We run spraying stations for a provincial plant protection service and buy by open tender. Two operators per station treat paddy and orchards too small or wet for tractors, so we need a battery-powered multirotor crop sprayer.

1. Carry 16 litres (16 kg) of spray liquid. The filler must take a 60 mm spout.
2. Weigh at most 45 kg at take-off, and at most 25 kg with batteries but no liquid, for a two-person lift.
3. Lift at least twice its full weight. If one rotor fails with a full tank, it must still come down under control.
4. Hover for 13 minutes with a full tank on two of the packs we already charge: 22.2 V, 22 Ah, 270 x 77 x 57 mm, 2.6 kg each.
5. Spray up to 2 L/min over a swath of at least 4 m, through standard 110-degree flat-fan tips at no more than 3.5 bar. Nozzles brush against stubble and branches and must survive it.
6. Fold without tools, by one person, to fit a circle of 1.45 m and a height of 0.7 m on our pickups.
7. Survive a level landing at 1.5 m/s with a full tank.
8. Work in its own spray mist and be rinsed daily. Keep the central electronics dry to IP64.
9. We will order 1,000 a year for three years. Works cost should stay under 1,900 euros without batteries, tooling included.

The maker builds small farm machines in metal and plastics. It has no composite lay-up shop, and its moulds cannot unscrew a thread.

## Design

**What the full tank asks for**

I plan for 22.3 kg dry with batteries, so 38.3 kg at take-off, or 376 N. Twice that is 752 N of thrust. For the landing I assume that feet and legs give 20 mm: 1.5² / (2 x 0.02) + 9.8 = 66 m/s². Tank, liquid, batteries and pump come to about 24 kg. If two legs land first, each tank mounting takes 24 x 66 / 2 = 0.8 kN.

**Six rotors, not four**

Four rotors with the same 762 mm propellers would need stronger motors, so the mass would hardly fall, and each would carry about 94 N in hover. Ideal power is thrust times the root of thrust / (2 x air density x disc area). That gives 3.45 kW for four rotors against 2.8 kW for six, and cuts 13 minutes to about 11. Larger propellers would recover that, but a four-rotor machine cannot balance on three. With six, the rotor opposite a failed one can be throttled back, and four at 147 N still give 588 N.

The rotors stand on an 814 mm radius, which leaves 52 mm between propeller tips.

**A fold that thrust holds shut**

Arms that swing sideways could also meet 1.45 m. Their upright pins, however, would carry the whole thrust moment, 147 N x 0.412 m = 61 N m, and any wear would show as a loose rotor. I fold the arms down instead. The pivot lies 31 mm below the tube's axis, so thrust presses the flanges together above it and pulls about 1.2 kN on an M6 bolt. The nylon round it needs a wet fatigue test.

A sprung hook on top carries only the arm's weight and landing shocks: 1.5 kg x 66 m/s² x 0.41 m / 0.059 m = 0.7 kN. It bears level with its pin, so load does not lift it. A thumb frees it.

The fold lies 402 mm from the centre, with its pivot 499 mm above the ground. The hanging arm and blade reach 484 mm down, which leaves 15 mm. Folding 20 mm further in would put the blades on the ground. The folded blades fit a circle of about 1.30 m, but only if they are first set by hand about 8 degrees off square, so that they lap. Friction washers under a disc spring brake an arm that is let go.

**Arms and hub within the cost aim**

Each arm meets the hub in a split clamp centred 106 mm out. Full thrust makes 147 x 0.708 = 104 N m there, or 2.2 kN along each of two plates whose middles are 47 mm apart. Carbon plates would save about 0.3 kg, under 1 % of take-off mass. The cost aim does not pay for that, so both plates are 2 mm 6061-T6, laser-cut.

The inner tubes are 35 x 1.5 mm aluminium: 104 N m / 1,268 mm³ = 82 MPa. A peg hole could triple that to 246 MPa, against a yield of about 275, if the whole moment reached it. The clamp shares the moment, but fatigue here needs testing. The outer tubes are bought carbon, cut to length. At 115 g against about 200 g in aluminium, they save 0.5 kg in all without a lay-up shop.

**Motors with little to spare**

Each propeller sits directly on an outrunner rated 2.2 N m, 5 N m peak. Hovering at 63 N and about 2,700 rpm takes 470 W ideally; at 75 % blade efficiency that is 2.2 N m, the full rating. The 125 N that the brief asks for takes 1.32 kW ideally, and 5 N m at 3,800 rpm gives 1.99 kW, so the blades must reach 66 %. The design thrust of 147 N needs 81 % at the top speed of 4,000 rpm, which is optimistic. At 100 rpm/V it also takes 40 of the packs' 44.4 V before any losses, so part-drained packs have to be tested.

Two 6901 bearings carry a 12 mm shaft. A circlip under the lower one takes the lift. The propeller's screws go into the bell, so the shaft passes no drive torque.

**Tank between the legs, batteries on the tank**

The tank hangs between four splayed legs, with the packs on top and the filler in front of them, clear of the leads. A blow mould is hard to pay back on 1,000 a year, so the tank is rotationally moulded HDPE with 3 mm walls. Its lower walls slope to a flat floor round a central outlet. Cap threads are turned after moulding, since the moulds cannot unscrew. Four cast clamps hold the tank to the legs.

The legs are 20 x 1.5 mm aluminium tubes in moulded nylon sockets. Cross tubes stop them from spreading.

**Spray without a boom**

A 4 m boom would need its own folds. Six nozzles under the rotors do without one. Each fan lies square to its arm. From 1.5 m up, the fans of the four slanting arms, whose nozzles stand 0.41 m to each side, cover 2 x (0.41 + 1.5 x tan 55° x sin 60°) = 4.5 m. Each nozzle hangs on a short tube in a rubber holder that gives way when knocked.

A bought diaphragm pump gives 5 L/min and 3.5 bar. Six size 01 tips pass 6 x 0.4 = 2.4 L/min at 3 bar. Hose of 12 mm runs through the pump and flow meter to a tee, and 8 mm hose runs up the rear legs and under the arms.

**Power and leads**

The packs in series give 44.4 V and 977 Wh. Hover draws about 4.2 kW, or 95 A; six motors at their 52 A peak draw 312 A for seconds. Keyed two-pole plugs rated 180 A, 400 A peak, stop a pack from being reversed. A heavy copper board fuses each branch. Power and throttle leads run inside the arm tubes, with a loose coil beyond the fold for the length that folding draws out.

**Processes at 1,000 a year**

Clamps, mounts, bells and levers recur 4,000 to 12,000 times a year, so they are die-cast in A380 with draft and cored holes. Fold halves, sockets and skid tees are moulded in PA6-GF30, then drilled where a tube or pin must fit. Shafts and flux rings are turned. Tubes are sawn and drilled in jigs.

**Building and servicing**

Each arm is built and wired on the bench, laid in its clamps on the bottom plate, plugged in and closed under the top plate. The fitted-out tank then slides up two of the legs, and the other two go in through its clamps. Cross tubes, skids and hoses follow. Deck, canopy and propellers come last. Four screws free the canopy, which lifts off over the arms. A propeller comes off with four more.

**Check against the brief**

1. 16 litres: about 17 litres brimful by estimate, to be tested. Filler: met, 78 mm mouth.
2. Mass: planned at 38.3 kg against 45 and 22.3 kg against 25; to be confirmed by adding up the parts and weighing.
3. Twice the weight: 882 / 376 = 2.3 on the design thrust, to be tested because of the motor margin above. One rotor out: enough lift for a short descent, with four motors above their continuous rating, but control is to be tested; heading may have to be given up.
4. 13 minutes: to be tested. It uses 910 of 977 Wh and assumes 67 % efficiency from battery to air, so there is almost no reserve. The flight controller is therefore set to land the aircraft while charge is left for the descent; that level has to be tested, and may cost some of the 13 minutes. That would be a miss, and mass would have to come off.
5. Flow: met, 2.4 L/min at 3 bar. Swath: 4.5 m by geometry, to be tested in wind. But the two side arms' fans lie along the flight path and put a third of the liquid into narrow strips; those nozzles must be turned. Knocks: to be tested.
6. Folding: size met with the blades set, 1.30 m and 0.59 m; no tools, and one person lifts an arm with (6 + 4) / 0.41 = 24 N; carrying it on a pickup is not yet met. The 15 mm under the blades holds only on flat ground, nothing keeps the blades at their angle, and a sideways jolt of 1 g swings an arm out with 1.5 x 9.8 x 0.41 = 6 N m, against about 4 N m of hinge friction. For the road, the box is therefore to hold a 3 m hook-and-loop strap and four blocks, not yet in the model. The strap goes snugly round all six hanging arms, 0.25 m below their pivots, where the jolt asks 6 / 0.25 = 24 N of it at each arm. The blocks have a trough for each foot and raise the skids by 50 mm, which makes 0.64 m in height. The blades still need removable holders; how these grip a blade and bear on its arm has to be worked out.
7. Landing: to be tested, but the skids must change first. If two legs land first, each foot takes 38.3 x 66 / 2 = 1.26 kN, 96 mm beyond its tee: 121 N m / 375 mm³ = 323 MPa, above yield. They need a thicker wall. The 20 mm of give, with only 8 mm of rubber, and the hold of the tank clamps and of the inserts in the tank's wall still have to be worked out. The legs have no fore-and-aft brace, so a sliding landing loads the nylon sockets hard until one is added.
8. IP64: seals, boots, grommets and the potted socket of the arming key close the body; to be tested. The motors are open below their spray discs, so their life in mist and rinse water is to be tested too.
9. Volume: the processes suit 1,000 a year. Cost: not costed; quotes and tooling have to be added up against the 1,900 euros before we bid. Aluminium plates, hand folding and shared castings serve it.

There is no main fuse, because one that blew would drop the aircraft. A dead short would drop it anyway and could burn it, so each battery socket needs a fuse that holds the 312 A peak but clears a short. That need is missed. The fuse's rating has to be worked out from the packs' short-circuit current and the length of the peak, and room has to be found for it among the 8.5 mm leads.

The battery plugs are the only isolator, and the pilot disarms by radio. Neither keeps the motors still while someone fills the tank, handles live packs or sets the blades, so a removable key does. It plugs in under the hub's rear edge, and without it the flight controller does not arm. The controller reads it only before take-off, so that a key shaken loose in flight stops no rotor. A key pulled after landing would therefore not stop motors that are still armed, so the controller is set to disarm by itself after each landing; that too is to be tested. The socket is bonded into the bottom plate and opens downward, so that it drains; that a wet socket never passes for a key is to be tested.

The model that follows has neither the battery fuses nor the blade holders, and the board's own fuses are not drawn. We will not release it for flight without the fuses and the stronger skids, and not before the key and the low-charge landing are tested. The blade holders, strap and blocks must be there before it travels on a pickup.

design.py (build123d, millimetres) builds the pieces and their assembly, and ends with product, the parts list, where each made piece names the folder of its shop programs. Its other words: bodies: what moves as one, the first standing still; joins: how the copies of a body hold; joints: a tree, each at 0 in the pose drawn; after: joints that move first; holds_by: the pair that keeps a setting, or hand, or load; stops: copies that meet at the end of a range; springs: their two ends; cables: drawn only; order: each copy with the way it comes from, and how far; show: about six seconds of the product at work; comes_out: pulls right out; carries: the load of its use; yearly: how many are made in a year; spec: the ratings, loads, sizes and flows of such a product; drives: what moves each axis; tools: tool points with their payload; balances: it walks, flies, swims or balances; tolerances: datums, sizes and fits that matter, by piece. Part 1 of 4:

FILE: design.py
"""Six-rotor 16 litre crop spraying drone with arms that fold down."""
from functools import cache
from math import acos, cos, degrees, radians, sin, tan

from build123d import *


# ---- Layout. An arm's sizes run outward along x and up from its tube's axis.
ARMS = 6
ARM_TURNS = [360 / ARMS * k for k in range(ARMS)]
ARM_Z = 530
ROTOR_R = 814
FOLD_R = 402
TUBE_D, TUBE_WALL = 35, 1.5
TUBE_SEAT = 35.25
TUBE_START, TUBE_END = 74, 882
PROP_ANGLES = (94, 154, 25, 92, 151, 36)
DRAFT, RIB_DRAFT = 1, 0.6
CLEAR = {3: 3.4, 4: 4.5, 5: 5.5}
PITCH = {3: 0.5, 4: 0.7, 5: 0.8}
WASHER_T = 1

# ---- Hub: two plates with a split clamp for each arm between them, which take its 104 N m as 2.2 kN along each plate
HUB_PLATE_T, HUB_GAP, HUB_ROUND = 2, 45, 10
HUB_FLOOR, HUB_CEILING = -HUB_GAP / 2, HUB_GAP / 2
HUB_LOW, HUB_HIGH = HUB_FLOOR - HUB_PLATE_T, HUB_CEILING + HUB_PLATE_T
BOTTOM_FLATS, TOP_FLATS = (161, 156), (138, 138)
WELL_D, TOP_NOTCH_W, TOP_NOTCH_L = 112, 26, 26
ARM_CLAMP_L, ARM_CLAMP_GAP, ARM_CLAMP_RIB, ARM_BOSS = 64, 0.75, 3.6, 10.6
ARM_CLAMP_R = TUBE_START + ARM_CLAMP_L / 2
ARM_BOLTS = [(x, y) for x in (-24, 24) for y in (-23, 23)]
ARM_PEG_D, PEG_L = 6, 1.9
SPACER_FLATS, STANDOFF_D = 7, 4.2
GUIDE_D, GUIDE_BORE, GUIDE_HOLE, GUIDE_SPIGOT = 8, 4, 6, 1.8
WELL_SCREWS = [(65 * cos(radians(a)), 65 * sin(radians(a))) for a in (30, 150, 210, 330)]
BOARD_STANDOFF, DECK_STANDOFF = 6, 10
DECK_Z, DECK_T, DECK_W, DECK_FRONT, DECK_REAR = HUB_CEILING + DECK_STANDOFF, 2, 140, -104, 128
DECK_SLOT_X, COAX_SLOT = 44, (2, 64)
BOARD_Z, BOARD_D, BOARD_T, BOARD_HOLE, BOARD_SCREW_HOLE = HUB_LOW + BOARD_STANDOFF, 142, 2, 16, 3.2
MOTOR_SOCKET_R, SMALL_SOCKET_R = 28, 43
MAIN_LEAD_D, MAIN_LEAD_X, MAIN_LEAD_Y, LEAD_PAD_HOLE = 8.5, 12, -54, 6.4  # 6 AWG
MAIN_LEADS = [(side * MAIN_LEAD_X, MAIN_LEAD_Y) for side in (1, -1)]
GROMMETS = {  # y in the bottom plate, a slot that passes the leads' plugs, and each lead's x and diameter
    "Main grommet": (MAIN_LEAD_Y, (44, 20), [(-MAIN_LEAD_X, MAIN_LEAD_D), (MAIN_LEAD_X, MAIN_LEAD_D)]),
    "Pump grommet": (0, (20, 12), [(-4.5, 4), (0.5, 2.5), (4.5, 2)]),
    "Antenna grommet": (136, (20, 12), [(-3, 2), (3, 2)]),
}
GROMMET_LIP, GROMMET_T, RUBBER_SLIT = 2, 1.5, 0.1
KEY_AT, KEY_D, KEY_FLANGE, KEY_SOCKET_L, KEY_BORE, KEY_DEPTH, KEY_GRIP_L = (28, 134), 12, 2, 14, 8, 10, 16  # in the bottom plate, clear of the antennas' leads
ARM_LEADS = [(2.5, 0, 4), (-2.5, 0, 4), (0, 8, 2)]  # y, z and diameter of plus, minus and throttle in an arm's root
XT60, XT30 = (15.6, 8, 7.2, 4.5), (10.2, 5.2, 5, 1.8)  # width, depth, pin pitch and pin hole of the plug standards
MR60, QS10 = (21, 8.6, 6.5), (34, 16, 17)  # width, depth and pin pitch
SOCKET_H, SOCKET_DEPTH, PLUG_H, PLUG_GRIP = 15, 7, 7, 0.06
MODULES = {  # place on the deck and size
    "Flight controller": ((0, 0), (54, 72, 16)),
    "Power module": ((-34, -74), (54, 39, 13)),
    "Bus hub": ((34, -74), (50, 36, 12)),
    "Receiver": ((-42, 60), (52, 38, 13)),
}
GNSS_AT, GNSS_D, GNSS_H = (0, 102), 50, 14  # midway between two arms and far from the battery leads, for its compass
TAPE_L, TAPE_W, TAPE_T, TAPE_R = 44, 22, 1, 2

# ---- Canopy
CANOPY_WALL, CANOPY_ROUND, CANOPY_DRAFT = 2, 4, 2
CANOPY_ARM_FLAT, CANOPY_SIDE_FLAT = 160, 155
SEAL_W, SEAL_T, SEAL_GAP = 6, 3, 2
CANOPY_RIM, CANOPY_TOP, CANOPY_LIP = HUB_FLOOR + SEAL_GAP, 60, 2.5
CANOPY_SIDE, CANOPY_NOSE, CANOPY_CHIN = (156, -30, 36), (54, -152, 48), (106, -124, -19)
SHOULDER_X, SHOULDER_Y, BROW_Y = 107, 119, -75
SCOOP_REAR, SCOOP_FOOT, SCOOP_FRONT = (76, 25, 60), (79, -12, 45), (88, -115, 53)
RIDGE = [(121, 26, 57), (115, 26, 62), (30, 24, 62), (-70, 32, 62), (-78, 33, 60.8), (-145, 47, 49.6)]  # y, half width, top
NOTCH_D, NOTCH_START = 54, 134
ARCH_D, ARCH_START, ARCH_END, ARCH_WALL, ARCH_FACE = 55.6, 146, 162, 3.5, 5
BOOT_D, BOOT_END, BOOT_LIP, BOOT_GRIP = 42, 215, 1, 1.7
HUB_BOLTS = [tuple(Vector(ARM_CLAMP_R + x, y).rotate(Axis.Z, turn))[:2] for turn in ARM_TURNS for x, y in ARM_BOLTS]
POST_BOLTS, POST_L = (11, 6), 20  # the two of these that carry a post for the canopy in place of a nut
REAR_SCREWS, POCKET_FLOOR = [HUB_BOLTS[n] for n in POST_BOLTS], HUB_HIGH + POST_L + CANOPY_WALL
FRONT_SCREWS = [(-28, -118), (28, -118)]
ROOF_PLUG_Y, ROOF_HOLE = 42, 14
CAMERA_W, CAMERA_H, CAMERA_Z, CAMERA_FACE, CAMERA_L = 85, 23, 7, -168, 21
LAMP_X, CAMERA_SCREW = 31, (20, -162)
CAMERA_SEAL_W, CAMERA_GRIP = 5, 0.8  # of the sponge frame behind its window

# ---- Fold, measured from the faces that butt
SLEEVE_D, SLEEVE_L, FLANGE_D, FLANGE_T = 42, 59, 45.6, 9
TUBE_STOP, FOLD_BORE = 3, 32
HINGE_Z, KNUCKLE_R, KNUCKLE_HALF, FORK_HALF, HINGE_PLAY = -31, 8, 7, 13.5, 0.2
PIVOT_HOLE, STOP_REACH = 6.1, 17
FORK_BACK, KNUCKLE_BACK, STOP_BACK = 30, 31, 27  # the hinge carries 1200 N at full thrust, and its stop a hand's push on the hanging arm
FRICTION_D, FRICTION_T, FRICTION_GAP, DISC_SPRING_H = 15, 1, 0.9, 0.78  # 660 N on both washers brake the hinge with about 4 N m
FOLD_POCKETS = {  # x, z, floor and size of what cores hinge, lugs and ridge out
    -1: [(-7, -20, 4, 3), (-13, -20, 6.5, 3), (-19, -19.5, 6.5, 3), (-6, 20.3, 1.2, 3.4)],
    1: [(6.5, -26.4, 1.2, 3.4), (13, -25.2, 1.2, 3), (6, -20, 1.2, 3), (11, -20, 1.2, 3), (18.5, -21, 1.2, 3), (3.7, 22.3, 1.2, 3)]}
PINCH_X, PINCH_Z, PINCH_HALF, SLIT = (32, 46), -25.5, 5, 1.2
TUBE_SCREW_X, TUBE_SCREW_SEAT = 27, 22
LOCK_X, LOCK_Z, LOCK_FLOOR, LOCK_HOLE, LUG_HALF, LUG_R = -7, 28, 23.5, 4.1, 10, 5
LEVER_HALF, HANDLE_HALF, HANDLE_Z, HANDLE_T, KNOB_AT, KNOB_R, UNLOCKED = 6, 4.5, 5, 3, (-28, 7), 4, 20  # from the lever's pin
CATCH_R, CATCH_TOP, HOOK_DEPTH, HOOK_T, HOOK_PLAY, HOOK_NOSE = 14, 2, 3.5, 4, 0.35, 19  # the hook bears in line with its pin, so that no load lifts it
SPRING_X, SPRING_D, SPRING_WIRE, SPRING_COILS, SPRING_FREE, SPRING_L = -9.5, 6, 0.8, 6, 15, 12.5
SPRING_FLOOR = LOCK_Z + HANDLE_Z - SPRING_L
CLIPS_R, CLIP_W, CLIP_WALL, CLIP_WEB, CLIP_EYE_Z, CLIP_GRIP = (337, 467, 695), 7, 1.6, 3, -32.5, 0.4
ANTENNA_R, ANTENNA_TURN, ANTENNA_L = 320, 20, 134

# ---- Motor mount, measured from the rotor's axis
MOUNT_IN, MOUNT_FOOT_IN, MOUNT_OUT, MOUNT_HALF, MOUNT_TOP = -74, -43, 42, 27.5, 35
MOUNT_STEP, MOUNT_WALL, CLAMP_GAP, SADDLE_WALL, CAST_DRAFT = 20, 3.6, 1, 2.5, 1.5
MOTOR_SCREWS, MOTOR_SCREW_SEAT = [(x, y) for x in (-26, 26) for y in (-23, 23)], 6
CLAMP_SCREWS, CLAMP_BOSS_TOP = [(x, y) for x in (-36.5, 36.5) for y in (-21.5, 21.5)], 11
CLAMP_L, CLAMP_EAR, CLAMP_PAD = 84, -9, -23
MOUNT_PEG_D, REGISTER_H, REGISTER_PLAY = 5, 2, 0.2
ESC_L, ESC_W, ESC_H, ESC_Z = 84, 35, 13.2, 20.2
ESC_TOP = ESC_Z + ESC_H
ESC_PEG_X, ESC_PEG_D, ESC_PEG_H, THROTTLE_Y, GAP_PAD = 22, 4, 3, 12.5, (36, 30, 2, 2)
LEAD_HOLE_X, LEAD_HOLE_D = -66, 20  # passes an XT60 plug
TWIST_PITCH, TWIST_TURNS = 70, 3  # of plus and minus in the inner tube
COIL_START, COIL_PITCH, COIL_R, COIL_TURNS = 70, 80, 11, 3  # the leads' slack, out from the fold
PAD_L, PAD_W, PAD_T, PAD_R, PAD_X = 28, 52, 6, 3, -62
END_CAP_L, END_CAP_WALL = 24, 2.3

# ---- Motor, size 8120 with 36 slots and 42 magnets
BASE_D, BASE_PLATE, BASE_RIM, TOWER_D, TOWER_TOP = 86, 38, 42, 30, 62
BEARING_BORE, BEARING_D, BEARING_W, BEARINGS_Z = 12, 24, 6, (42, 56)  # 6901
BEARING_SHOULDER, BEARING_SEAT, JOURNAL_D = 21, 23.99, 12.01  # M7 and m5
SPACER_BORE, SPACER_COLLAR = 12.2, 20.2
SHAFT_FOOT, GROOVE_D, SHIM_T = 38, 11.5, 0.5  # groove to DIN 471
STATOR_D, STATOR_Z, STATOR_H, SLOTS, MAGNETS = 81, 45, 20, 36, 42
AIR_GAP = 0.4
RING_D, RING_BORE, RING_Z = 88.5, 85.5, 43.5
BELL_SPIGOT, BELL_PLATE, BELL_TOP, BELL_FACE, BELL_BOSS_Z = 66, 68.5, 71, 73, 64
COLLAR_Z, SHAFT_COLLAR, SHAFT_PRESS, PILOT_D, PILOT_TOP = 71, 15, 12.04, 9.95, 91
SPIGOT_D, BELL_NOSE, COLLAR_SEAT = RING_BORE - 0.04, 15.4, SHAFT_COLLAR + 0.4
DISC_D, DISC_T = 92, 2
SEAT_D, SEAT_H, SEAT_CHAMFER, PILOT_HOLE = 32, 7, 0.5, 10.2
PROP_HUB_D, PROP_HUB_H, PROP_BORE = 36, 10, 10
PROP_CAP_D, PROP_CAP_T, PROP_CAP_CHAMFER, PROP_SINK = 36, 3.5, 1, 9
PROP_SCREWS = [(11.5 * cos(radians(a)), 11.5 * sin(radians(a))) for a in (0, 90, 180, 270)]
BASE_VENT_R, PHASE_PLUG_X, PHASE_FLANGE = 28, -31, 1.5
SEAT_Z = BELL_FACE + DISC_T
PROP_Z = SEAT_Z + SEAT_H
PROP_CAP_Z = PROP_Z + PROP_HUB_H
BLADE = [  # radius, leading and trailing edge, their heights, thickness
    (9, 14.5, -14.5, 5, 5, 9), (22, 15.5, -15.5, 5.3, 4.6, 9), (38, 16.5, -16.5, 6, 3, 8.6), (60, 21, -23, 7.5, -3, 8),
    (90, 27, -38, 9, -11, 7), (125, 29.5, -48, 9, -12, 6.5), (160, 29.5, -47, 8.8, -9, 6), (200, 28, -42, 8.5, -5, 5.4),
    (245, 26, -36, 8.2, -2, 4.7), (290, 23.5, -30, 8, 1, 4), (335, 21, -24.5, 8, 3, 3.2), (381, 18.5, -19, 8, 4.5, 2.4)]

# ---- Drop nozzle
HOLDER_D, HOLDER_END, HOLDER_FLANGE, HOLDER_SCREW_X = 22, -84, 3, 16
BUSH_D, BUSH_L, BUSH_FLANGE = 5, 2.5, 0.8
DROP_D, DROP_WALL, DROP_SEAT, DROP_TOP, DROP_END = 16, 1, 15.2, -54, -152
DROP_CATCH_Z, DROP_CATCH_D = 5, 4
DROP_SLOT, DROP_SLOT_W = (-104, -89), 10
NOZZLE_END, VALVE_Z, NOZZLE_CAP_Z = -202, -168, -187
HOSE_D, HOSE_BORE, MAIN_HOSE_D, MAIN_HOSE_BORE = 8, 5, 12, 8
HOSE_BEND_Z, HOSE_BEND_R, HOSE_BEND, HOSE_RUN = -113, 30, 44, 32
COUPLER_L, PUSH_IN, COLLET_T = 32, 13, 3

# ---- Landing gear. A leg's sizes run down its axis from the hub's underside.
LEG_D, LEG_WALL, LEG_SEAT, LEG_SPLAY = 20, 1.5, 20.25, 20
LEG_X, LEG_Y, LEG_TOP = 107, 62, ARM_Z + HUB_LOW
LEG_SOCKET_D, LEG_SOCKET_L, LEG_STOP, LEG_BOLT, LEG_FLANGE = 26, 48, 10, 34, 3.5
LEG_SCREWS, GUSSET_Y = [(-22, 0), (-3, -21), (-3, 21)], 6.5
FOOT_D, FOOT_L, FOOT_END, FOOT_ROUND = 36, 106, 6, 5
SKID_L, CROSS_Z, TANK_CLAMP_Z = 460, 92, 292
CROSS_TEE = dict(d=24, half=22, reach=38, stop=16, lean=LEG_SPLAY, bolt=28, run_bolt=-12, seat=12.5)
TEE_GAP = 0.8
SKID_TEE = dict(d=26, half=25, reach=46, stop=14, lean=0, bolt=32, run_bolt=0, seat=14.5)
TANK_GAP, TANK_CLAMP_W, TANK_CLAMP_WALL, TANK_CLAMP_FOOT, TANK_SCREW_Y = 27, 12, 3, 5, 21
TANK_PINCH_Y, TANK_PINCH_HALF = -17.5, 5.5
TANK_WEB_T, TANK_WEB_ROUND, TANK_CORE_D, TANK_CORE_Y, TANK_FOOT_ENDS = 8, 2, 3, 8, (1, 28.5)
TANK_WEB_Y = LEG_D / 2 + TANK_CLAMP_WALL - TANK_WEB_T / 2
SKID_Z = FOOT_D / 2


def down_leg(z):
    """How far down a leg the height z lies."""
    return (LEG_TOP - z) / cos(radians(LEG_SPLAY))


def leg_x(z):
    """How far out a leg stands at the height z."""
    return LEG_X + (LEG_TOP - z) * tan(radians(LEG_SPLAY))


LEG_L = down_leg(SKID_Z) - SKID_TEE["stop"] - LEG_STOP
CROSS_L = 2 * (leg_x(CROSS_Z) - CROSS_TEE["stop"])

# ---- Tank, in the product's frame
TANK_WALL, TANK_ROUND, TANK_TOP, TANK_BOTTOM, TANK_HALF = 3, 9, 372, 166, 167
TANK_SIDES = [  # bearing, distance, height and lean of the shoulder, height and lean of the funnel
    (-90, 170, 285, 20, 255, 45), (-70, 177, 280, 22, 255, 43), (-41, 182, 270, 22, 250, 48),
    (45, 208, 265, 18, 240, 48), (90, 218, 275, 18, 245, 52)]
TANK_BELT, TANK_FUNNEL, NOSE_HALF = 240, 53, 60
CAP_AT, CAP_LEAN, CAP_H, CAP_WALL = (0, -197, 383.5), 15, 22, 2.5
FILLER_THREAD = dict(d=93, pitch=6, depth=2.6, play=0.6)  # the cap's root, and the radial play for a neck that strays by 1 %
OUTLET_THREAD = dict(d=41, pitch=5, depth=2.2, play=0.35)
THREAD_FLANK, THREAD_CREST, THREAD_TIP, THREAD_TOP, THREAD_TURNS, THREAD_RELIEF = 30, 1, 1.4, -9, 2, (-11, -5)
NECK_ROOT, NECK_MOUTH = -26, 78
GASKET_D, GASKET_W, GASKET_T, GASKET_GAP = FILLER_THREAD["d"] - 2 * FILLER_THREAD["depth"] + 0.6, 7, 2.5, 1.7
VENT_X, VENT_HOLE = 24, 8
OUTLET_L, OUTLET_MOUTH, OUTLET_CAP_H, OUTLET_STEM = 20, 24, 20, 19
ELBOW_DROP, ELBOW_REACH = 23, 26
INSERT_FLANGE, INSERT_L, INSERT_WALL = 2, 13, 3
PUMP_Y, PUMP_AXIS, PUMP_PORT, PUMP_PORT_X, PUMP_FOOT = -195, 28, 34, 24, 4
PUMP_SCREWS = [(x, y) for x in (-31, 31) for y in (-22, 20)]
PUMP_COLLET = 10
TEE_X, FITTING_D = 172, 14
PIPE_CLIP_SPAN, PIPE_CLIP_W, PIPE_CLIP_WALL, PIPE_CLIP_SCREW, PIPE_CLIP_SEAT = 26, 12, 2.5, 14.5, 6.4
NUT_CHANNEL_W, NUT_CHANNEL_H = 5.6, 2  # holds an M3 nut by its flats
PIPE_CLIP_BORES = [(0, LEG_D), (PIPE_CLIP_SPAN, FITTING_D)]
TEE_HALF, TEE_BRANCH, METER_Y, METER_R, METER_HALF = 22, 24, -18, 13, 27
MAIN_HOSE_R = 42  # 12 x 8 hose bends to 35
TIE_X, TIE_W, TIE_T, TIE_SPAN = -195, 4.8, 1.2, (LEG_D + HOSE_D) / 2
TIE_TURN = degrees(acos((LEG_D - HOSE_D) / 2 / TIE_SPAN))
MANIFOLD_Z, MANIFOLD_PITCH = 385, 14

# ---- Batteries
PLATE_T, PLATE_EAR = 2, 98
PLATE_SCREWS = [(side * x, y) for x, y in ((45, -124), (88, -88), (88, 100)) for side in (-1, 1)]
PACK_W, PACK_H, PACK_FRONT = 77, 57, -115
PACK_L = 270
PACK_Y, PACK_REAR = PACK_FRONT + PACK_L / 2, PACK_FRONT + PACK_L
STRAP_Y, STRAP_W, STRAP_T = (-20, 136), 25, 1.2
PLUG_TAB_X, PLUG_TAB_Y, PLUG_TAB_W, PLUG_TAB_H = -83, 5, 138, 80
PLUG_TAB_TAIL, STRAP_SLOT_W, STRAP_SLOT_H, STRAP_SLOT_R = 16, STRAP_W + 4, 12, 1.5
PLUG_X, PLUG_Y, PLUG_HEIGHTS, PLUG_L, PLUG_SCREWS = PLUG_TAB_X - QS10[1] / 2, -34, (24, 62), 28, (13, 24)
LIP_W, LIP_H, LIP_GAP, TRIM_T, TRIM_H = 52, 14, 3, 2, 10
PACK_SEAM = 14
PLATE_Z = TANK_TOP + INSERT_FLANGE
MAT_L, MAT_W, MAT_T, MAT_R, MATS, MAT_PITCH = 148, 14, 2, 3, 5, 64
PLATE_TOP = PLATE_Z + PLATE_T
PACK_Z = PLATE_TOP + MAT_T

UP, DOWN = (0, 0, 1), (0, 0, -1)
ON_BASE = (Align.CENTER, Align.CENTER, Align.MIN)
CUT = Mode.SUBTRACT


# ---------------------------------------------------------------- features
def facing(at, way):
    """A place whose z points the given way."""
    return Location(Plane(origin=at, z_dir=way))


def outline(points, plane=Plane.XY, radius=0):
    """A polygon's sketch, with rounded corners if a radius is given."""
    with BuildSketch(plane) as sketch:
        with BuildLine():
            Polyline(*points, close=True)
        make_face()
        if radius:
            fillet(sketch.vertices(), radius)
    return sketch.sketch


def spin(profile, axis=Axis.Z, mode=Mode.ADD):
    """Revolves (radius, z) about z, or (x, radius) about x."""
    revolve(outline(profile, Plane.XZ), axis, mode=mode)


def rod(at, way, d, length, mode=Mode.ADD, taper=0):
    """A round boss or hole from a point, or from each of a list; the taper narrows it."""
    with Locations(*[facing(point, way) for point in (at if isinstance(at, list) else [at])]):
        if taper:
            Cone(d / 2, d / 2 - length * tan(radians(taper)), length, align=ON_BASE, mode=mode)
        else:
            Cylinder(d / 2, length, align=ON_BASE, mode=mode)


def drilled_seat(floor, way, d, length):
    """A tube's seat, from its floor outward, with the drill's point behind it."""
    point = d / 2 * tan(radians(31))
    with BuildPart() as tool:
        spin([(0, -point), (d / 2, 0), (d / 2, length), (0, length)])
    return facing(floor, way) * tool.part


def at_height(points, z):
    return [(x, y, z) for x, y in points]


def block(x0, x1, y0, y1, z0, z1, mode=Mode.ADD):
    with Locations(((x0 + x1) / 2, (y0 + y1) / 2, (z0 + z1) / 2)):
        Box(abs(x1 - x0), abs(y1 - y0), abs(z1 - z0), mode=mode)


def cheeks(points, half, radius=0):
    """An outline in x and z, drawn out to both sides with draft."""
    face = outline(points, Plane.XZ, radius).face()
    for side in (face, -face):
        extrude(side, half, taper=DRAFT)


def leaning(bearing, distance, z, lean):
    """A facet that looks toward the bearing, lies at that distance at height z, and leans in as it rises."""
    flat = Vector(cos(radians(bearing)), sin(radians(bearing)), 0)
    return Plane(origin=flat * distance + Vector(0, 0, z), z_dir=flat * cos(radians(lean)) + Vector(0, 0, sin(radians(lean))))


def through(a, b, c, toward=UP):
    """The facet through three points."""
    normal = (Vector(b) - Vector(a)).cross(Vector(c) - Vector(a))
    return Plane(origin=a, z_dir=normal if normal.dot(Vector(toward)) > 0 else -normal)


def both_sides(facets):
    flip = lambda v: (-v.X, v.Y, v.Z)
    return facets + [Plane(origin=flip(f.origin), z_dir=flip(f.z_dir)) for f in facets if abs(f.z_dir.X) > 1e-6]


def faceted(facets, inset=0, radius=0):
    """What lies behind all the facets, less the inset, with edges of that radius."""
    with BuildPart() as body:
        Box(1000, 1000, 1000)
        for facet in facets:
            split(bisect_by=facet.offset(-inset - radius), keep=Keep.BOTTOM)
        if radius:
            offset(amount=radius, kind=Kind.ARC)
    return body.part.solid()


def twelve_sides(arm_flat, side_flat):
    """The corners of the hub's and the canopy's plan."""
    half = (side_flat - arm_flat * cos(radians(30))) / sin(radians(30))
    return [tuple(Vector(arm_flat, side * half).rotate(Axis.Z, 60 * k))[:2] for k in range(ARMS) for side in (-1, 1)]


def hose(path, d, bore):
    with BuildPart() as part:
        with BuildSketch(Plane(origin=path @ 0, z_dir=path % 0)):
            Circle(d / 2)
            Circle(bore / 2, mode=CUT)
        sweep(path=path)
    return part.part


def tube(d, wall, length, holes=()):
    """Along z from 0; each hole is (z, way, diameter, through both walls)."""
    with BuildPart() as part:
        with BuildSketch():
            Circle(d / 2)
            Circle(d / 2 - wall, mode=CUT)
        extrude(amount=length)
        for z, way, size, both in holes:
            rod(Vector(0, 0, z) - Vector(way) * d * both, way, size, 2 * d, CUT)
    return part.part


# ---------------------------------------------------------------- hub and canopy
LEG_SPACERS = [(sx * (LEG_X + dx), sy * LEG_Y + dy) for sx in (1, -1) for sy in (-1, 1) for dx, dy in LEG_SCREWS]


def hub_plate(flats):
    """What the two plates have in common."""
    with BuildSketch() as sketch:
        add(outline(twelve_sides(*flats), radius=HUB_ROUND))
        with Locations(*HUB_BOLTS, *LEG_SPACERS):
            Circle(CLEAR[4] / 2, mode=CUT)
        with Locations(*WELL_SCREWS):
            Circle(STANDOFF_D / 2, mode=CUT)
    return sketch.sketch


def make_bottom_plate():
    """The floor of the sealed body: a screw, a grommet or the key's socket fills each of its holes."""
    with BuildPart() as part:
        with BuildSketch():
            add(hub_plate(BOTTOM_FLATS))
            with Locations(*FRONT_SCREWS):
                Circle(CLEAR[3] / 2, mode=CUT)
            with Locations(KEY_AT):
                Circle(KEY_D / 2 + 0.1, mode=CUT)
            for y, slot, _ in GROMMETS.values():
                with Locations((0, y)):
                    SlotOverall(*slot, mode=CUT)
        extrude(amount=HUB_PLATE_T)
    return part.part


def make_top_plate():
    """A hand reaches the plugs through its middle; the notches pass the camera's and the antennas' leads."""
    with BuildPart() as part:
        with BuildSketch():
            add(hub_plate(TOP_FLATS))
            Circle(WELL_D / 2, mode=CUT)
            with Locations(*FRONT_SCREWS):
                Circle(GUIDE_HOLE / 2, mode=CUT)
            with GridLocations(0, 2 * TOP_FLATS[1], 1, 2):
                RectangleRounded(TOP_NOTCH_W, 2 * TOP_NOTCH_L, HUB_ROUND, mode=CUT)
        extrude(amount=HUB_PLATE_T)
    return part.part


def saddle(length):
    """The shell round an arm's tube, before its seat is cut."""
    spin([(-length / 2, 0), (0.6 - length / 2, TUBE_D / 2 + SADDLE_WALL), (length / 2 - 0.6, TUBE_D / 2 + SADDLE_WALL), (length / 2, 0)], Axis.X)


def tube_peg(d):
    """Stands down from a saddle into a hole of that size in the tube, and so clocks and places it."""
    rod((0, 0, TUBE_D / 2 + 0.5), DOWN, d - 0.05, PEG_L + 0.5, taper=2)


def make_arm_clamp():
    """The upper of two like halves; a rib between each pair of bolts bears on the plate."""
    height, (bolt_x, bolt_y), foot = HUB_CEILING - ARM_CLAMP_GAP, ARM_BOLTS[-1], Plane.XY.offset(ARM_CLAMP_GAP)
    with BuildPart() as part:
        saddle(ARM_CLAMP_L)
        with BuildSketch(foot):
            RectangleRounded(ARM_CLAMP_L + 1, 2 * bolt_y + ARM_BOSS + 0.8, 6)
        extrude(amount=SADDLE_WALL, taper=3)
        with BuildSketch(foot), GridLocations(2 * bolt_x, 0, 2, 1):
            Rectangle(ARM_CLAMP_RIB, 2 * bolt_y)
        extrude(amount=height, taper=CAST_DRAFT)
        rod(at_height(ARM_BOLTS, ARM_CLAMP_GAP), UP, ARM_BOSS, height, taper=CAST_DRAFT)
        for z, way in ((ARM_CLAMP_GAP, UP), (HUB_CEILING, DOWN)):
            rod(at_height(ARM_BOLTS, z), way, CLEAR[4] + 0.5, height / 2, CUT, CAST_DRAFT)
        split(bisect_by=foot, keep=Keep.TOP)
        rod((-ARM_CLAMP_L, 0, 0), (1, 0, 0), TUBE_D, 2 * ARM_CLAMP_L, CUT)
        tube_peg(ARM_PEG_D)
    return part.part


GUIDE_PROFILE = [(GUIDE_HOLE / 2 - 0.3, GUIDE_SPIGOT), (GUIDE_HOLE / 2 + 0.04, GUIDE_SPIGOT - 0.4), (GUIDE_HOLE / 2 + 0.04, 0), (GUIDE_D / 2, 0)]


def make_screw_guide():
    """Leads a canopy screw through the body; its shoulder lies under the top plate at z = 0."""
    with BuildPart() as part:
        spin([(GUIDE_BORE / 2, GUIDE_SPIGOT), *GUIDE_PROFILE, (GUIDE_D / 2, -HUB_GAP), (GUIDE_BORE / 2, -HUB_GAP)])
    return part.part


def insert_holes(points, z, way, thread, length, depth, mode=Mode.ADD):
    """Seats of heat-set inserts, cored on to the given depth."""
    rod(at_height(points, z), (0, 0, way), thread + 1, length, mode)
    rod(at_height(points, z + way * length), (0, 0, way), thread + 0.6, depth - length, mode, RIB_DRAFT)


def canopy_facets():
    walls = [leaning(a, CANOPY_SIDE_FLAT if a % 60 else CANOPY_ARM_FLAT, CANOPY_RIM, CANOPY_DRAFT) for a in range(-90, 91, 30)]
    return both_sides(walls + [
        Plane.XY.offset(CANOPY_TOP),
        through((0, BROW_Y, CANOPY_TOP), (50, BROW_Y, CANOPY_TOP), CANOPY_NOSE),
        through((SHOULDER_X, 0, CANOPY_TOP), (SHOULDER_X, 50, CANOPY_TOP), CANOPY_SIDE),
        leaning(90, SHOULDER_Y, CANOPY_TOP, 46),
        through(CANOPY_SIDE, CANOPY_NOSE, CANOPY_CHIN),
        Plane(origin=(0, 0, CANOPY_RIM - 20), z_dir=DOWN)])


def scoop(inset):
    """The sunk wing on the canopy's right side."""
    wall_top = Vector(SCOOP_FRONT) + Vector(-2, 0, 5)
    return faceted([through(SCOOP_FOOT, SCOOP_FRONT, Vector(CANOPY_SIDE) - Vector(0, 0, 1.5), DOWN),
                    through(SCOOP_REAR, Vector(SCOOP_REAR) + Vector(30, 0, 0), SCOOP_FOOT, DOWN),
                    through(SCOOP_REAR, wall_top, Vector(SCOOP_FOOT) + Vector(3, 0, 0), (-1, 0, 0))], -inset)


def ridge(inset):
    with BuildPart() as part:
        loft([outline([(-half + inset / 2, top - inset), (half - inset / 2, top - inset), (half + 8 - inset / 2, top - 8 - inset), (-half - 8 + inset / 2, top - 8 - inset)],
                      Plane.XZ.offset(-y)) for y, half, top in RIDGE], ruled=True)
    return part.part


def canopy_body(inset):
    with BuildPart() as part:
        add(faceted(canopy_facets(), inset, CANOPY_ROUND - inset))
        add([scoop(inset), scoop(inset).mirror(Plane.YZ)], mode=CUT)
        add(ridge(inset))
    return part.part


def arm_notch(length=40, d=NOTCH_D, start=NOTCH_START):
    """Open below, so that the canopy lifts off the arms."""
    r, spread = d / 2, 50 * tan(radians(CANOPY_DRAFT))
    with BuildPart() as part:
        with BuildSketch(Plane.YZ.offset(start)):
            with BuildLine():
                Polyline((r, 1), (r + spread, -49), (-r - spread, -49), (-r, 1))
                ThreePointArc((-r, 1), (0, r), (r, 1))
            make_face()
        extrude(amount=length)
    return part.part


def stadium(width, height, y, lift=0):
    with BuildSketch(Plane.XZ.offset(-y)) as sketch:
        with Locations((0, CAMERA_Z + lift)):
            SlotOverall(width, height)
    return sketch.sketch


def camera_window():
    with BuildPart() as part:
        loft([stadium(CAMERA_W + 1.2, CAMERA_H + 0.9, CAMERA_FACE - 2, 0.3), stadium(CAMERA_W + 0.6, CAMERA_H + 0.4, CAMERA_FACE + 22, 0.3)])
    return part.part


@cache
def make_canopy(drilled=True):
    with BuildPart() as part:
        add(canopy_body(0))
        extrude(outline(twelve_sides(CANOPY_ARM_FLAT + CANOPY_LIP, CANOPY_SIDE_FLAT + CANOPY_LIP), Plane.XY.offset(CANOPY_RIM)), 2)
        loft([stadium(CAMERA_W + 9, CAMERA_H + 6.3, -CANOPY_SIDE_FLAT + 6), stadium(CAMERA_W + 6, CAMERA_H + 5.8, CAMERA_FACE + 1)])
        extrude(outline([(-CANOPY_SIDE_FLAT + 5, 21), (-CANOPY_SIDE_FLAT + 5, 26), (-161, 25), (-165, 21)], Plane.YZ), 22, both=True)
        with BuildPart(mode=CUT):
            add(canopy_body(CANOPY_WALL))
            for x, y in REAR_SCREWS:
                rod((x, y, CANOPY_TOP + 1), DOWN, 18, CANOPY_TOP + 1 - POCKET_FLOOR + CANOPY_WALL, CUT, 5)
            for x, y in FRONT_SCREWS:
                rod((x, y, CANOPY_TOP), DOWN, 9, CANOPY_TOP - HUB_HIGH, CUT, RIB_DRAFT)
        split(bisect_by=Plane.XY.offset(CANOPY_RIM), keep=Keep.TOP)
        with PolarLocations(0, ARMS):
            add(arm_notch(), mode=CUT)
        add(camera_window(), mode=CUT)
        for x, y in REAR_SCREWS:
            rod((x, y, CANOPY_TOP + 1), DOWN, 14, CANOPY_TOP + 1 - POCKET_FLOOR, CUT, 5)
            rod((x, y, POCKET_FLOOR), DOWN, CLEAR[4], CANOPY_WALL, CUT)
        insert_holes(FRONT_SCREWS, HUB_HIGH, 1, 3, 6, 30, CUT)
        if drilled:
            rod((0, ROOF_PLUG_Y, CANOPY_TOP - 1), UP, ROOF_HOLE, 4, CUT)
            for side in (-1, 1):
                rod((side * CAMERA_SCREW[0], CAMERA_SCREW[1], CAMERA_Z), DOWN, CLEAR[3], 18, CUT)
    return part.part


SEAL_OUTLINES = [twelve_sides(*(flat - inset for flat in BOTTOM_FLATS)) for inset in (0, SEAL_W)]


def make_canopy_seal():
    """A sponge ring on the bottom plate, which the canopy's rim and the boots squeeze by a third."""
    with BuildPart() as part:
        extrude(outline(SEAL_OUTLINES[0]), SEAL_T)
        extrude(outline(SEAL_OUTLINES[1]), SEAL_T, mode=CUT)
    return part.part


CAMERA_SEAL_SLOTS = [(CAMERA_W + 2 * out, CAMERA_H + 2 * out) for out in (CAMERA_SEAL_W - CAMERA_GRIP, -CAMERA_GRIP)]


def make_camera_seal():
    """A sponge frame, stretched over the camera's back and stuck to the inside of the canopy's nose."""
    with BuildPart() as part:
        with BuildSketch():
            SlotOverall(*CAMERA_SEAL_SLOTS[0])
            SlotOverall(*CAMERA_SEAL_SLOTS[1], mode=CUT)
        extrude(amount=SEAL_T)
    return part.part


def make_root_boot():
    """Its hollow arch fills a notch of the canopy, and its sleeve tapers onto the arm."""
    with BuildPart() as part:
        add(arm_notch(ARCH_END - ARCH_START, ARCH_D, ARCH_START))
        add(arm_notch(ARCH_END - ARCH_START - ARCH_FACE, ARCH_D - 2 * ARCH_WALL, ARCH_START), mode=CUT)
        spin([(ARCH_END, 0), (ARCH_END, BOOT_D / 2), (BOOT_END, TUBE_D / 2 + BOOT_LIP), (BOOT_END, 0)], Axis.X)
        split(bisect_by=Plane.XY.offset(CANOPY_RIM), keep=Keep.TOP)
        rod((ARCH_START, 0, 0), (1, 0, 0), TUBE_D - BOOT_GRIP, BOOT_END - ARCH_START, CUT)
    return part.part


def make_power_board():
    with BuildPart() as part:
        with BuildSketch():
            Circle(BOARD_D / 2)
            Circle(BOARD_HOLE / 2, mode=CUT)
            with Locations(*WELL_SCREWS):
                Circle(BOARD_SCREW_HOLE / 2, mode=CUT)
            with Locations(*MAIN_LEADS):
                Circle(LEAD_PAD_HOLE / 2, mode=CUT)
            with PolarLocations(MOTOR_SOCKET_R, ARMS), GridLocations(0, XT60[2], 1, 2):
                Circle(XT60[3] / 2, mode=CUT)
            with GridLocations(XT30[2], 2 * SMALL_SOCKET_R, 2, 2):
                Circle(XT30[3] / 2, mode=CUT)
        extrude(amount=BOARD_T)
    return part.part


def make_deck():
    with BuildPart() as part:
        with BuildSketch():
            with Locations((0, (DECK_FRONT + DECK_REAR) / 2)):
                RectangleRounded(DECK_W, DECK_REAR - DECK_FRONT, HUB_ROUND)
            with Locations(*WELL_SCREWS):
                Circle(CLEAR[3] / 2, mode=CUT)
            with Locations((-DECK_SLOT_X, 0), (DECK_SLOT_X, 0)):
                SlotOverall(50, 20, rotation=90, mode=CUT)
            with Locations((0, -SMALL_SOCKET_R), Location(COAX_SLOT, 90)):
                SlotOverall(26, 13, mode=CUT)
        extrude(amount=DECK_T)
    return part.part


# ---------------------------------------------------------------- arms
INNER_TUBE_L = FOLD_R - TUBE_STOP - TUBE_START
INNER_TUBE_HOLES = [(ARM_CLAMP_R - TUBE_START, (1, 0, 0), ARM_PEG_D, True), (FOLD_R - TUBE_SCREW_X - TUBE_START, (1, 0, 0), 3.2, False)]


def make_inner_tube():
    return tube(TUBE_D, TUBE_WALL, INNER_TUBE_L, INNER_TUBE_HOLES)


def make_outer_tube():
    start = FOLD_R + TUBE_STOP
    holes = [(FOLD_R + TUBE_SCREW_X, 3.2), (ROTOR_R + LEAD_HOLE_X, LEAD_HOLE_D), (ROTOR_R, MOUNT_PEG_D)]
    return tube(TUBE_D, TUBE_WALL, TUBE_END - start, [(r - start, (1, 0, 0), d, False) for r, d in holes])


def fold_sleeve(way):
    """What both halves of a fold have; way is -1 toward the hub and 1 toward the motor."""
    r = SLEEVE_D / 2
    spin([(way * x, z) for x, z in [(0, 0), (0, FLANGE_D / 2 - 0.6), (0.6, FLANGE_D / 2), (FLANGE_T - 1.5, FLANGE_D / 2), (FLANGE_T, r), (SLEEVE_L - 1, r), (SLEEVE_L, r - 1), (SLEEVE_L, 0)]], Axis.X)
    cheeks([(way * x, z) for x, z in [(PINCH_X[0] - 8, -17), (PINCH_X[0] - 5, -30), (PINCH_X[1] + 5, -30), (PINCH_X[1] + 8, -17)]], PINCH_HALF, 2)
    cheeks([(way * TUBE_SCREW_X + x, z) for x, z in [(-6.5, 19), (-4.5, TUBE_SCREW_SEAT), (4.5, TUBE_SCREW_SEAT), (6.5, 19)]], 4.5)


def fold_core(way):
    """The drafted pin that cores a sleeve, with the blade for its slit."""
    r, end, start = TUBE_D / 2 + 0.05, SLEEVE_L + 1, PINCH_X[0] - 14
    with BuildPart() as part:
        spin([(way * x, z) for x, z in [(0, 0), (0, FOLD_BORE / 2), (TUBE_STOP, FOLD_BORE / 2), (TUBE_STOP, r - 0.55), (SLEEVE_L - 1, r), (SLEEVE_L, r + 1), (end, r + 1), (end, 0)]], Axis.X)
        wide = SLIT / 2 + (end - start) * tan(radians(RIB_DRAFT))
        extrude(outline([(way * start, -SLIT / 2), (way * end, -wide), (way * end, wide), (way * start, SLIT / 2)], Plane.XY.offset(-10)), 22, dir=DOWN)
    return part.part


def fold_holes(way, drilled):
    add(fold_core(way), mode=CUT)
    for x in PINCH_X:
        rod((way * x, -PINCH_HALF, PINCH_Z), (0, 1, 0), CLEAR[3], 2 * PINCH_HALF, CUT)
    for side in (-1, 1):
        rod((0, 0, HINGE_Z), (0, side, 0), PIVOT_HOLE - 0.7, FORK_HALF + 1, CUT, -DRAFT)
        for x, z, floor, d in FOLD_POCKETS[way]:
            rod((x, side * floor, z), (0, side, 0), d, FORK_HALF, CUT, -DRAFT)
    if drilled:
        add(drilled_seat((way * TUBE_STOP, 0, 0), (way, 0, 0), TUBE_SEAT, SLEEVE_L), mode=CUT)
        rod((way * TUBE_SCREW_X, 0, 0), UP, 4, SLEEVE_D, CUT)
        rod((0, -FORK_HALF - 1, HINGE_Z), (0, 1, 0), PIVOT_HOLE, 2 * FORK_HALF + 2, CUT)


def knuckle_room(beyond=1):
    """The gap in the fork for the knuckle and a friction washer on each side, open below."""
    top, half = KNUCKLE_R + HINGE_PLAY, KNUCKLE_HALF + FRICTION_GAP
    with BuildPart() as part:
        with BuildSketch(Plane(origin=(0, 0, HINGE_Z + top), z_dir=DOWN, x_dir=(1, 0, 0))), Locations((-6, 0)):
            Rectangle(32, 2 * (half - top * tan(radians(RIB_DRAFT))))
        extrude(amount=top + STOP_REACH + beyond, taper=-RIB_DRAFT)
    return part.part


def lever_room(beyond=1):
    """The gap between the lever's lugs, and the pocket of its spring."""
    with BuildPart() as part:
        with BuildSketch(Plane.XY.offset(LOCK_FLOOR)), Locations((LOCK_X - 4, 0)):
            Rectangle(24, 2 * (LEVER_HALF + HINGE_PLAY))
        extrude(amount=LOCK_Z + LUG_R - LOCK_FLOOR + beyond, taper=-RIB_DRAFT)
        rod((LOCK_X + SPRING_X, 0, SPRING_FLOOR), UP, SPRING_D + 0.4, LOCK_FLOOR - SPRING_FLOOR, taper=-5)
    return part.part


@cache
def make_inner_fold(drilled=True):
    """Carries the hinge's fork, whose square corners stop the arm when it hangs, and the lever's lugs."""
    stop, seat = KNUCKLE_R + HINGE_PLAY + 2 * (KNUCKLE_HALF + FRICTION_GAP) * tan(radians(DRAFT)), LOCK_X + SPRING_X
    nose = [(KNUCKLE_R * sin(radians(a)), HINGE_Z + KNUCKLE_R * cos(radians(a))) for a in (23, 46, 69)]
    with BuildPart() as part:
        fold_sleeve(-1)
        cheeks([(-FORK_BACK, -12), (-0.3, -12), (-0.3, HINGE_Z + KNUCKLE_R), *nose, (stop, HINGE_Z - 2), (stop, HINGE_Z - STOP_REACH), (0, HINGE_Z - STOP_REACH)], FORK_HALF)
        add(knuckle_room(), mode=CUT)
        cheeks([(2 * LOCK_X, 15), (-0.3, 15), (-0.3, LOCK_Z + 2), (LOCK_X + 3.5, LOCK_Z + LUG_R), (LOCK_X - 3, LOCK_Z + LUG_R), (LOCK_X - LUG_R, LOCK_Z + 2)], LUG_HALF)
        cheeks([(seat - 6, 19), (seat - 5, LOCK_FLOOR + 0.5), (LOCK_X, LOCK_FLOOR + 0.5), (LOCK_X, 19)], SPRING_D / 2 + 2)
        add(lever_room(), mode=CUT)
        fold_holes(-1, drilled)
        if drilled:
            rod((LOCK_X, -LUG_HALF, LOCK_Z), (0, 1, 0), LOCK_HOLE, 2 * LUG_HALF, CUT)
    return part.part


@cache
def make_outer_fold(drilled=True):
    """Carries the hinge's knuckle, the pad that meets the fork's corners, and the ridge behind which the hook drops."""
    pad, catch, top = HINGE_Z + KNUCKLE_R + HINGE_PLAY, LOCK_X + CATCH_R, LOCK_Z + CATCH_TOP
    with BuildPart() as part:
        fold_sleeve(1)
        cheeks([(0.3, -12), (0.3, pad), (STOP_REACH, pad), (STOP_BACK, -12)], FORK_HALF)
        for side in (-1, 1):
            rod((0, 0, HINGE_Z), (0, side, 0), 2 * KNUCKLE_R, KNUCKLE_HALF, taper=DRAFT)
        cheeks([(0.3, -18), (0.3, HINGE_Z), (KNUCKLE_R - 1, HINGE_Z - 3), (KNUCKLE_BACK, -18)], KNUCKLE_HALF)
        cheeks([(0.3, 15), (0.3, top - 3), (3, top), (catch, top), (catch, 15)], LUG_HALF)
        fold_holes(1, drilled)
    return part.part


def make_lock_lever(drilled=True):
    """A hook about its pin on the y axis. It rests on its heel, the rising arm lifts it by its ramp, and a thumb on the knob frees it."""
    heel, face, tip, under = LOCK_FLOOR - LOCK_Z, CATCH_R + HOOK_PLAY, CATCH_TOP - HOOK_DEPTH, CATCH_TOP + HINGE_PLAY
    throat, back, (knob_x, knob_z) = -LOCK_X - 0.4, under + HOOK_T, KNOB_AT
    with BuildPart() as part:
        cheeks([(0, heel), (5.2, heel), (throat, -1), (throat, under), (face, under), (face, tip), (face + 1.2, tip), (HOOK_NOSE, under + 0.6), (HOOK_NOSE, back - 0.6), (HOOK_NOSE - 0.6, back),
                (-5.5, back), (-4.2, -1.2), (-2.5, -3.6)], LEVER_HALF)
        cheeks([(knob_x, HANDLE_Z), (-2, HANDLE_Z), (1, back - 0.5), (-7, HANDLE_Z + HANDLE_T), (knob_x, HANDLE_Z + HANDLE_T)], HANDLE_HALF)
        rod((SPRING_X, 0, HANDLE_Z + 0.5), DOWN, SPRING_D - 2 * SPRING_WIRE - 0.4, 3.5, taper=8)
        for side in (-1, 1):
            rod((knob_x, 0, knob_z), (0, side, 0), 2 * KNOB_R, LEVER_HALF, taper=DRAFT)
            rod([(knob_x, 0, knob_z), (0, 0, 0)], (0, side, 0), LOCK_HOLE - 1, LEVER_HALF, CUT, -3)
        if drilled:
            rod((0, -LEVER_HALF, 0), (0, 1, 0), LOCK_HOLE, 2 * LEVER_HALF, CUT)
    return part.part


def make_lock_spring():
    return tube(SPRING_D, SPRING_WIRE, SPRING_L)


def make_lead_seal():
    """Slit to each hole, it closes round the leads, shuts the arm's root and keeps folding from pulling at the plugs; the tube squeezes its skirt and its slits shut."""
    bore = TUBE_D - 2 * TUBE_WALL
    with BuildPart() as part:
        rod((0, 0, 0), (1, 0, 0), bore - 3, 8)
        rod([(x, 0, 0) for x in (0.5, 3.5, 6.5)], (1, 0, 0), bore + 1, 1)
        spin([(2, bore / 2 - 5.5), (8, bore / 2 - 5.5), (8, bore / 2 - 3.5), (2, bore / 2 - 3.5)], Axis.X, CUT)
        for y, z, d in ARM_LEADS:
            rod((0, y, z), (1, 0, 0), d, 8, CUT)
    return part.part


def make_tube_grommet():
    """As it sits in the wall of an arm's tube; it is split, and goes round the leads once their plug is through."""
    r, lip = TUBE_D / 2, 1.5
    with BuildPart() as part:
        for outer in (r + lip, r - TUBE_WALL):
            spin([(-20, outer - lip), (20, outer - lip), (20, outer), (-20, outer)], Axis.X)
        with BuildPart():
            spin([(-20, r - TUBE_WALL - 0.5), (20, r - TUBE_WALL - 0.5), (20, r + 0.5), (-20, r + 0.5)], Axis.X)
            rod((0, 0, 0), UP, LEAD_HOLE_D, TUBE_D, Mode.INTERSECT)
        rod((0, 0, 0), UP, LEAD_HOLE_D + 4, TUBE_D, Mode.INTERSECT)
        rod((0, 0, 0), UP, LEAD_HOLE_D - 4, TUBE_D, CUT)
        block(0, LEAD_HOLE_D, -RUBBER_SLIT / 2, RUBBER_SLIT / 2, 0, TUBE_D, CUT)
    return part.part


def make_hose_clip():
    """An elastic ring that is stretched onto the arm, with an eye for the hose; its axis is z, the eye lies toward +x."""
    with BuildPart() as part:
        with BuildSketch():
            Circle(TUBE_D / 2 + CLIP_WALL - CLIP_GRIP)
            with Locations((-CLIP_EYE_Z, 0)):
                Circle(HOSE_D / 2 + CLIP_WALL)
            Rectangle(-CLIP_EYE_Z, CLIP_WEB, align=(Align.MIN, Align.CENTER))
            Circle(TUBE_D / 2 - CLIP_GRIP, mode=CUT)
            with Locations((-CLIP_EYE_Z, 0)):
                Circle(HOSE_D / 2, mode=CUT)
        extrude(amount=CLIP_W / 2, both=True)
    return part.part


def mount_windows():
    with BuildSketch(Plane.XZ) as sketch:
        with Locations((-11, 11), (11, 11)):
            SlotOverall(17, 6)
        with Locations((0, 25)):
            SlotOverall(36, 6)
        with Locations((-57, 27.5)):
            SlotOverall(22, 6)
    return sketch.sketch


MOUNT_UNDERSIDE = [(MOUNT_IN - 60, MOUNT_STEP), (MOUNT_FOOT_IN - 3, MOUNT_STEP), (MOUNT_FOOT_IN, CLAMP_GAP), (MOUNT_OUT + 60, CLAMP_GAP), (MOUNT_OUT + 60, -60), (MOUNT_IN - 60, -60)]

def make_motor_mount(drilled=True):
    """A saddle pegged to the tube, with two slotted walls that carry the motor above its controller and centre its rim."""
    height, slope, inner = MOUNT_TOP - CLAMP_GAP, tan(radians(CAST_DRAFT)), MOUNT_HALF - MOUNT_WALL
    top, core = MOUNT_TOP + REGISTER_H, (MOUNT_TOP + MOTOR_SCREW_SEAT) / 2
    with BuildPart() as part:
        with BuildSketch(Plane.XY.offset(CLAMP_GAP)), Locations(((MOUNT_IN + MOUNT_OUT) / 2, 0)):
            Rectangle(MOUNT_OUT - MOUNT_IN, 2 * MOUNT_HALF)
        extrude(amount=top - CLAMP_GAP, taper=CAST_DRAFT)
        extrude(outline([(MOUNT_IN, MOUNT_TOP), (-MOUNT_OUT, MOUNT_TOP), (0.2 - MOUNT_OUT, top), (MOUNT_IN, top)], Plane.XZ), 50, both=True, mode=CUT)
        rod((0, 0, MOUNT_TOP), UP, BASE_D + REGISTER_PLAY, REGISTER_H, CUT, -8)
        extrude(outline([(-inner, CLAMP_GAP + 3), (inner, CLAMP_GAP + 3), (inner + height * slope / 2, top), (-inner - height * slope / 2, top)], Plane.YZ), 100, both=True, mode=CUT)
        spin([(MOUNT_FOOT_IN - 4, 0), (MOUNT_FOOT_IN - 4, TUBE_D / 2 + SADDLE_WALL), (MOUNT_OUT - 2, TUBE_D / 2 + SADDLE_WALL), (MOUNT_OUT - 1, 0)], Axis.X)
        with BuildSketch(Plane.XY.offset(12)):
            RectangleRounded(2 * MOUNT_OUT - 10, 14, 3)
        extrude(amount=ESC_Z - 12, taper=5)
        rod([(side * ESC_PEG_X, 0, ESC_Z) for side in (-1, 1)], UP, ESC_PEG_D, ESC_PEG_H, taper=5)
        rod(at_height(MOTOR_SCREWS, CLAMP_GAP), UP, 11.2, height, taper=CAST_DRAFT)
        with BuildSketch(Plane.XY.offset(CLAMP_GAP)), Locations(*[((x + beside) / 2, y) for (x, y), (beside, _) in zip(CLAMP_SCREWS, MOTOR_SCREWS)]):
            SlotCenterToCenter(CLAMP_SCREWS[-1][0] - MOTOR_SCREWS[-1][0], 8.6)
        extrude(amount=CLAMP_BOSS_TOP - CLAMP_GAP, taper=3)
        with BuildPart(mode=CUT):
            rod(at_height(MOTOR_SCREWS, CLAMP_GAP), UP, 8, MOTOR_SCREW_SEAT - CLAMP_GAP, taper=3)
            rod(at_height(MOTOR_SCREWS, MOTOR_SCREW_SEAT), UP, 5.2, core - MOTOR_SCREW_SEAT, taper=CAST_DRAFT)
            rod(at_height(MOTOR_SCREWS, MOUNT_TOP), DOWN, 5.2, MOUNT_TOP - core, taper=CAST_DRAFT)
            rod(at_height(CLAMP_SCREWS, CLAMP_GAP), UP, 3.1, CLAMP_BOSS_TOP - CLAMP_GAP, taper=CAST_DRAFT)
        if drilled:
            rod(at_height(CLAMP_SCREWS, CLAMP_GAP), UP, 4, CLAMP_BOSS_TOP - CLAMP_GAP, CUT)
        extrude(outline(MOUNT_UNDERSIDE, Plane.XZ), 50, both=True, mode=CUT)
        rod((MOUNT_IN, 0, 0), (1, 0, 0), TUBE_D, 140, CUT)
        tube_peg(MOUNT_PEG_D)
        for side in (-1, 1):
            with Locations((0, side * (inner - 0.2), 0)):
                add(window_pins(side), mode=CUT)
    return part.part


def window_pins(side, length=6):
    with BuildPart() as part:
        extrude(mount_windows(), length, dir=(0, side, 0), taper=-2)
    return part.part


def make_mount_clamp(drilled=True):
    """The saddle's lower half, with a pad for the drop nozzle."""
    with BuildPart() as part:
        saddle(CLAMP_L)
        below = Plane(origin=(0, 0, -CLAMP_GAP), z_dir=DOWN, x_dir=(1, 0, 0))
        with BuildSketch(below):
            RectangleRounded(CLAMP_L + 1, 2 * MOUNT_HALF + 2, 5)
        extrude(amount=3, taper=3)
        with BuildSketch(below.offset(14)):
            SlotOverall(2 * HOLDER_SCREW_X + 13, 13)
        extrude(amount=-CLAMP_PAD - 14 - CLAMP_GAP, taper=5)
        for x, y in CLAMP_SCREWS:
            rod((x, y, -CLAMP_GAP), DOWN, 10, -CLAMP_EAR - CLAMP_GAP, taper=3)
            rod((x, y, -CLAMP_GAP), DOWN, 5.2, -CLAMP_EAR - CLAMP_GAP, CUT, 2.5)
        split(bisect_by=Plane.XY.offset(-CLAMP_GAP), keep=Keep.BOTTOM)
        rod((-CLAMP_L, 0, 0), (1, 0, 0), TUBE_D, 2 * CLAMP_L, CUT)
        if drilled:
            for side in (-1, 1):
                rod((side * HOLDER_SCREW_X, 0, CLAMP_PAD), UP, 3, 8, CUT)
    return part.part


def make_end_cap():
    """Its floor's inside lies at z = 0."""
    r = TUBE_D / 2 - 0.4
    with BuildPart() as part:
        spin([(0, 0), (r, 0), (r, END_CAP_WALL - END_CAP_L), (r + END_CAP_WALL, END_CAP_WALL - END_CAP_L), (r + END_CAP_WALL, END_CAP_WALL), (0, END_CAP_WALL)])
        fillet(part.edges().sort_by(Axis.Z)[-1], 3)
    return part.part


def slab(length, width, thick, radius):
    with BuildPart() as part:
        with BuildSketch():
            RectangleRounded(length, width, radius)
        extrude(amount=thick)
    return part.part


def make_foam_pad():
    return slab(PAD_L, PAD_W, PAD_T, PAD_R)


# ---------------------------------------------------------------- motor
def make_motor_base(stock=0):
    """With stock: the casting before it is turned and tapped."""
    s, low, high = stock, BEARINGS_Z[0] + BEARING_W, BEARINGS_Z[1]
    r, seat, waist, tower = BASE_D / 2, BEARING_SEAT / 2, BEARING_SHOULDER / 2, TOWER_D / 2
    with BuildPart() as part:
        if stock:
            spin([(seat - s / 2, MOUNT_TOP - s), (r + s + 0.2, MOUNT_TOP - s), (r + s, BASE_RIM), (r - 2.5, BASE_RIM), (r - 2.8, BASE_PLATE), (tower + 2.3, BASE_PLATE), (tower + 2, STATOR_Z + s),
                  (tower + s + 0.4, STATOR_Z + s), (tower + s - 0.1, TOWER_TOP + s), (seat - s / 2, TOWER_TOP + s), (seat - s, high + s), (waist - s / 2, high + s), (waist - s, low - s), (seat - s - 0.2, low - s)])
        else:
            spin([(seat + 0.5, MOUNT_TOP), (r, MOUNT_TOP), (r, BASE_RIM), (r - 2.5, BASE_RIM), (r - 2.8, BASE_PLATE), (tower + 2.3, BASE_PLATE), (tower + 2, STATOR_Z), (tower, STATOR_Z),
                  (tower, TOWER_TOP - 0.5), (tower - 0.5, TOWER_TOP), (seat + 0.5, TOWER_TOP), (seat, TOWER_TOP - 0.5), (seat, high), (waist, high), (waist, low), (seat, low), (seat, MOUNT_TOP + 0.5)])
        for x, y in MOTOR_SCREWS:
            rod((x, y, BASE_PLATE), UP, 9, BASE_RIM - BASE_PLATE, taper=3)
            if not stock:
                rod((x, y, MOUNT_TOP), UP, 4, BASE_RIM - MOUNT_TOP, CUT)
        with PolarLocations(BASE_VENT_R, 3, start_angle=-90, angular_range=270), Locations((0, 0, MOUNT_TOP - 1)):
            Cone(8, 8.3, BASE_PLATE - MOUNT_TOP + 1.5, align=ON_BASE, mode=CUT)
        with BuildSketch(Plane.XY.offset(MOUNT_TOP - 1)), Locations((PHASE_PLUG_X, 0)):
            RectangleRounded(MR60[1] + 0.4, MR60[0] + 0.4, 0.8)
        extrude(amount=BASE_PLATE - MOUNT_TOP + 1.5, taper=-3, mode=CUT)
    return part.part
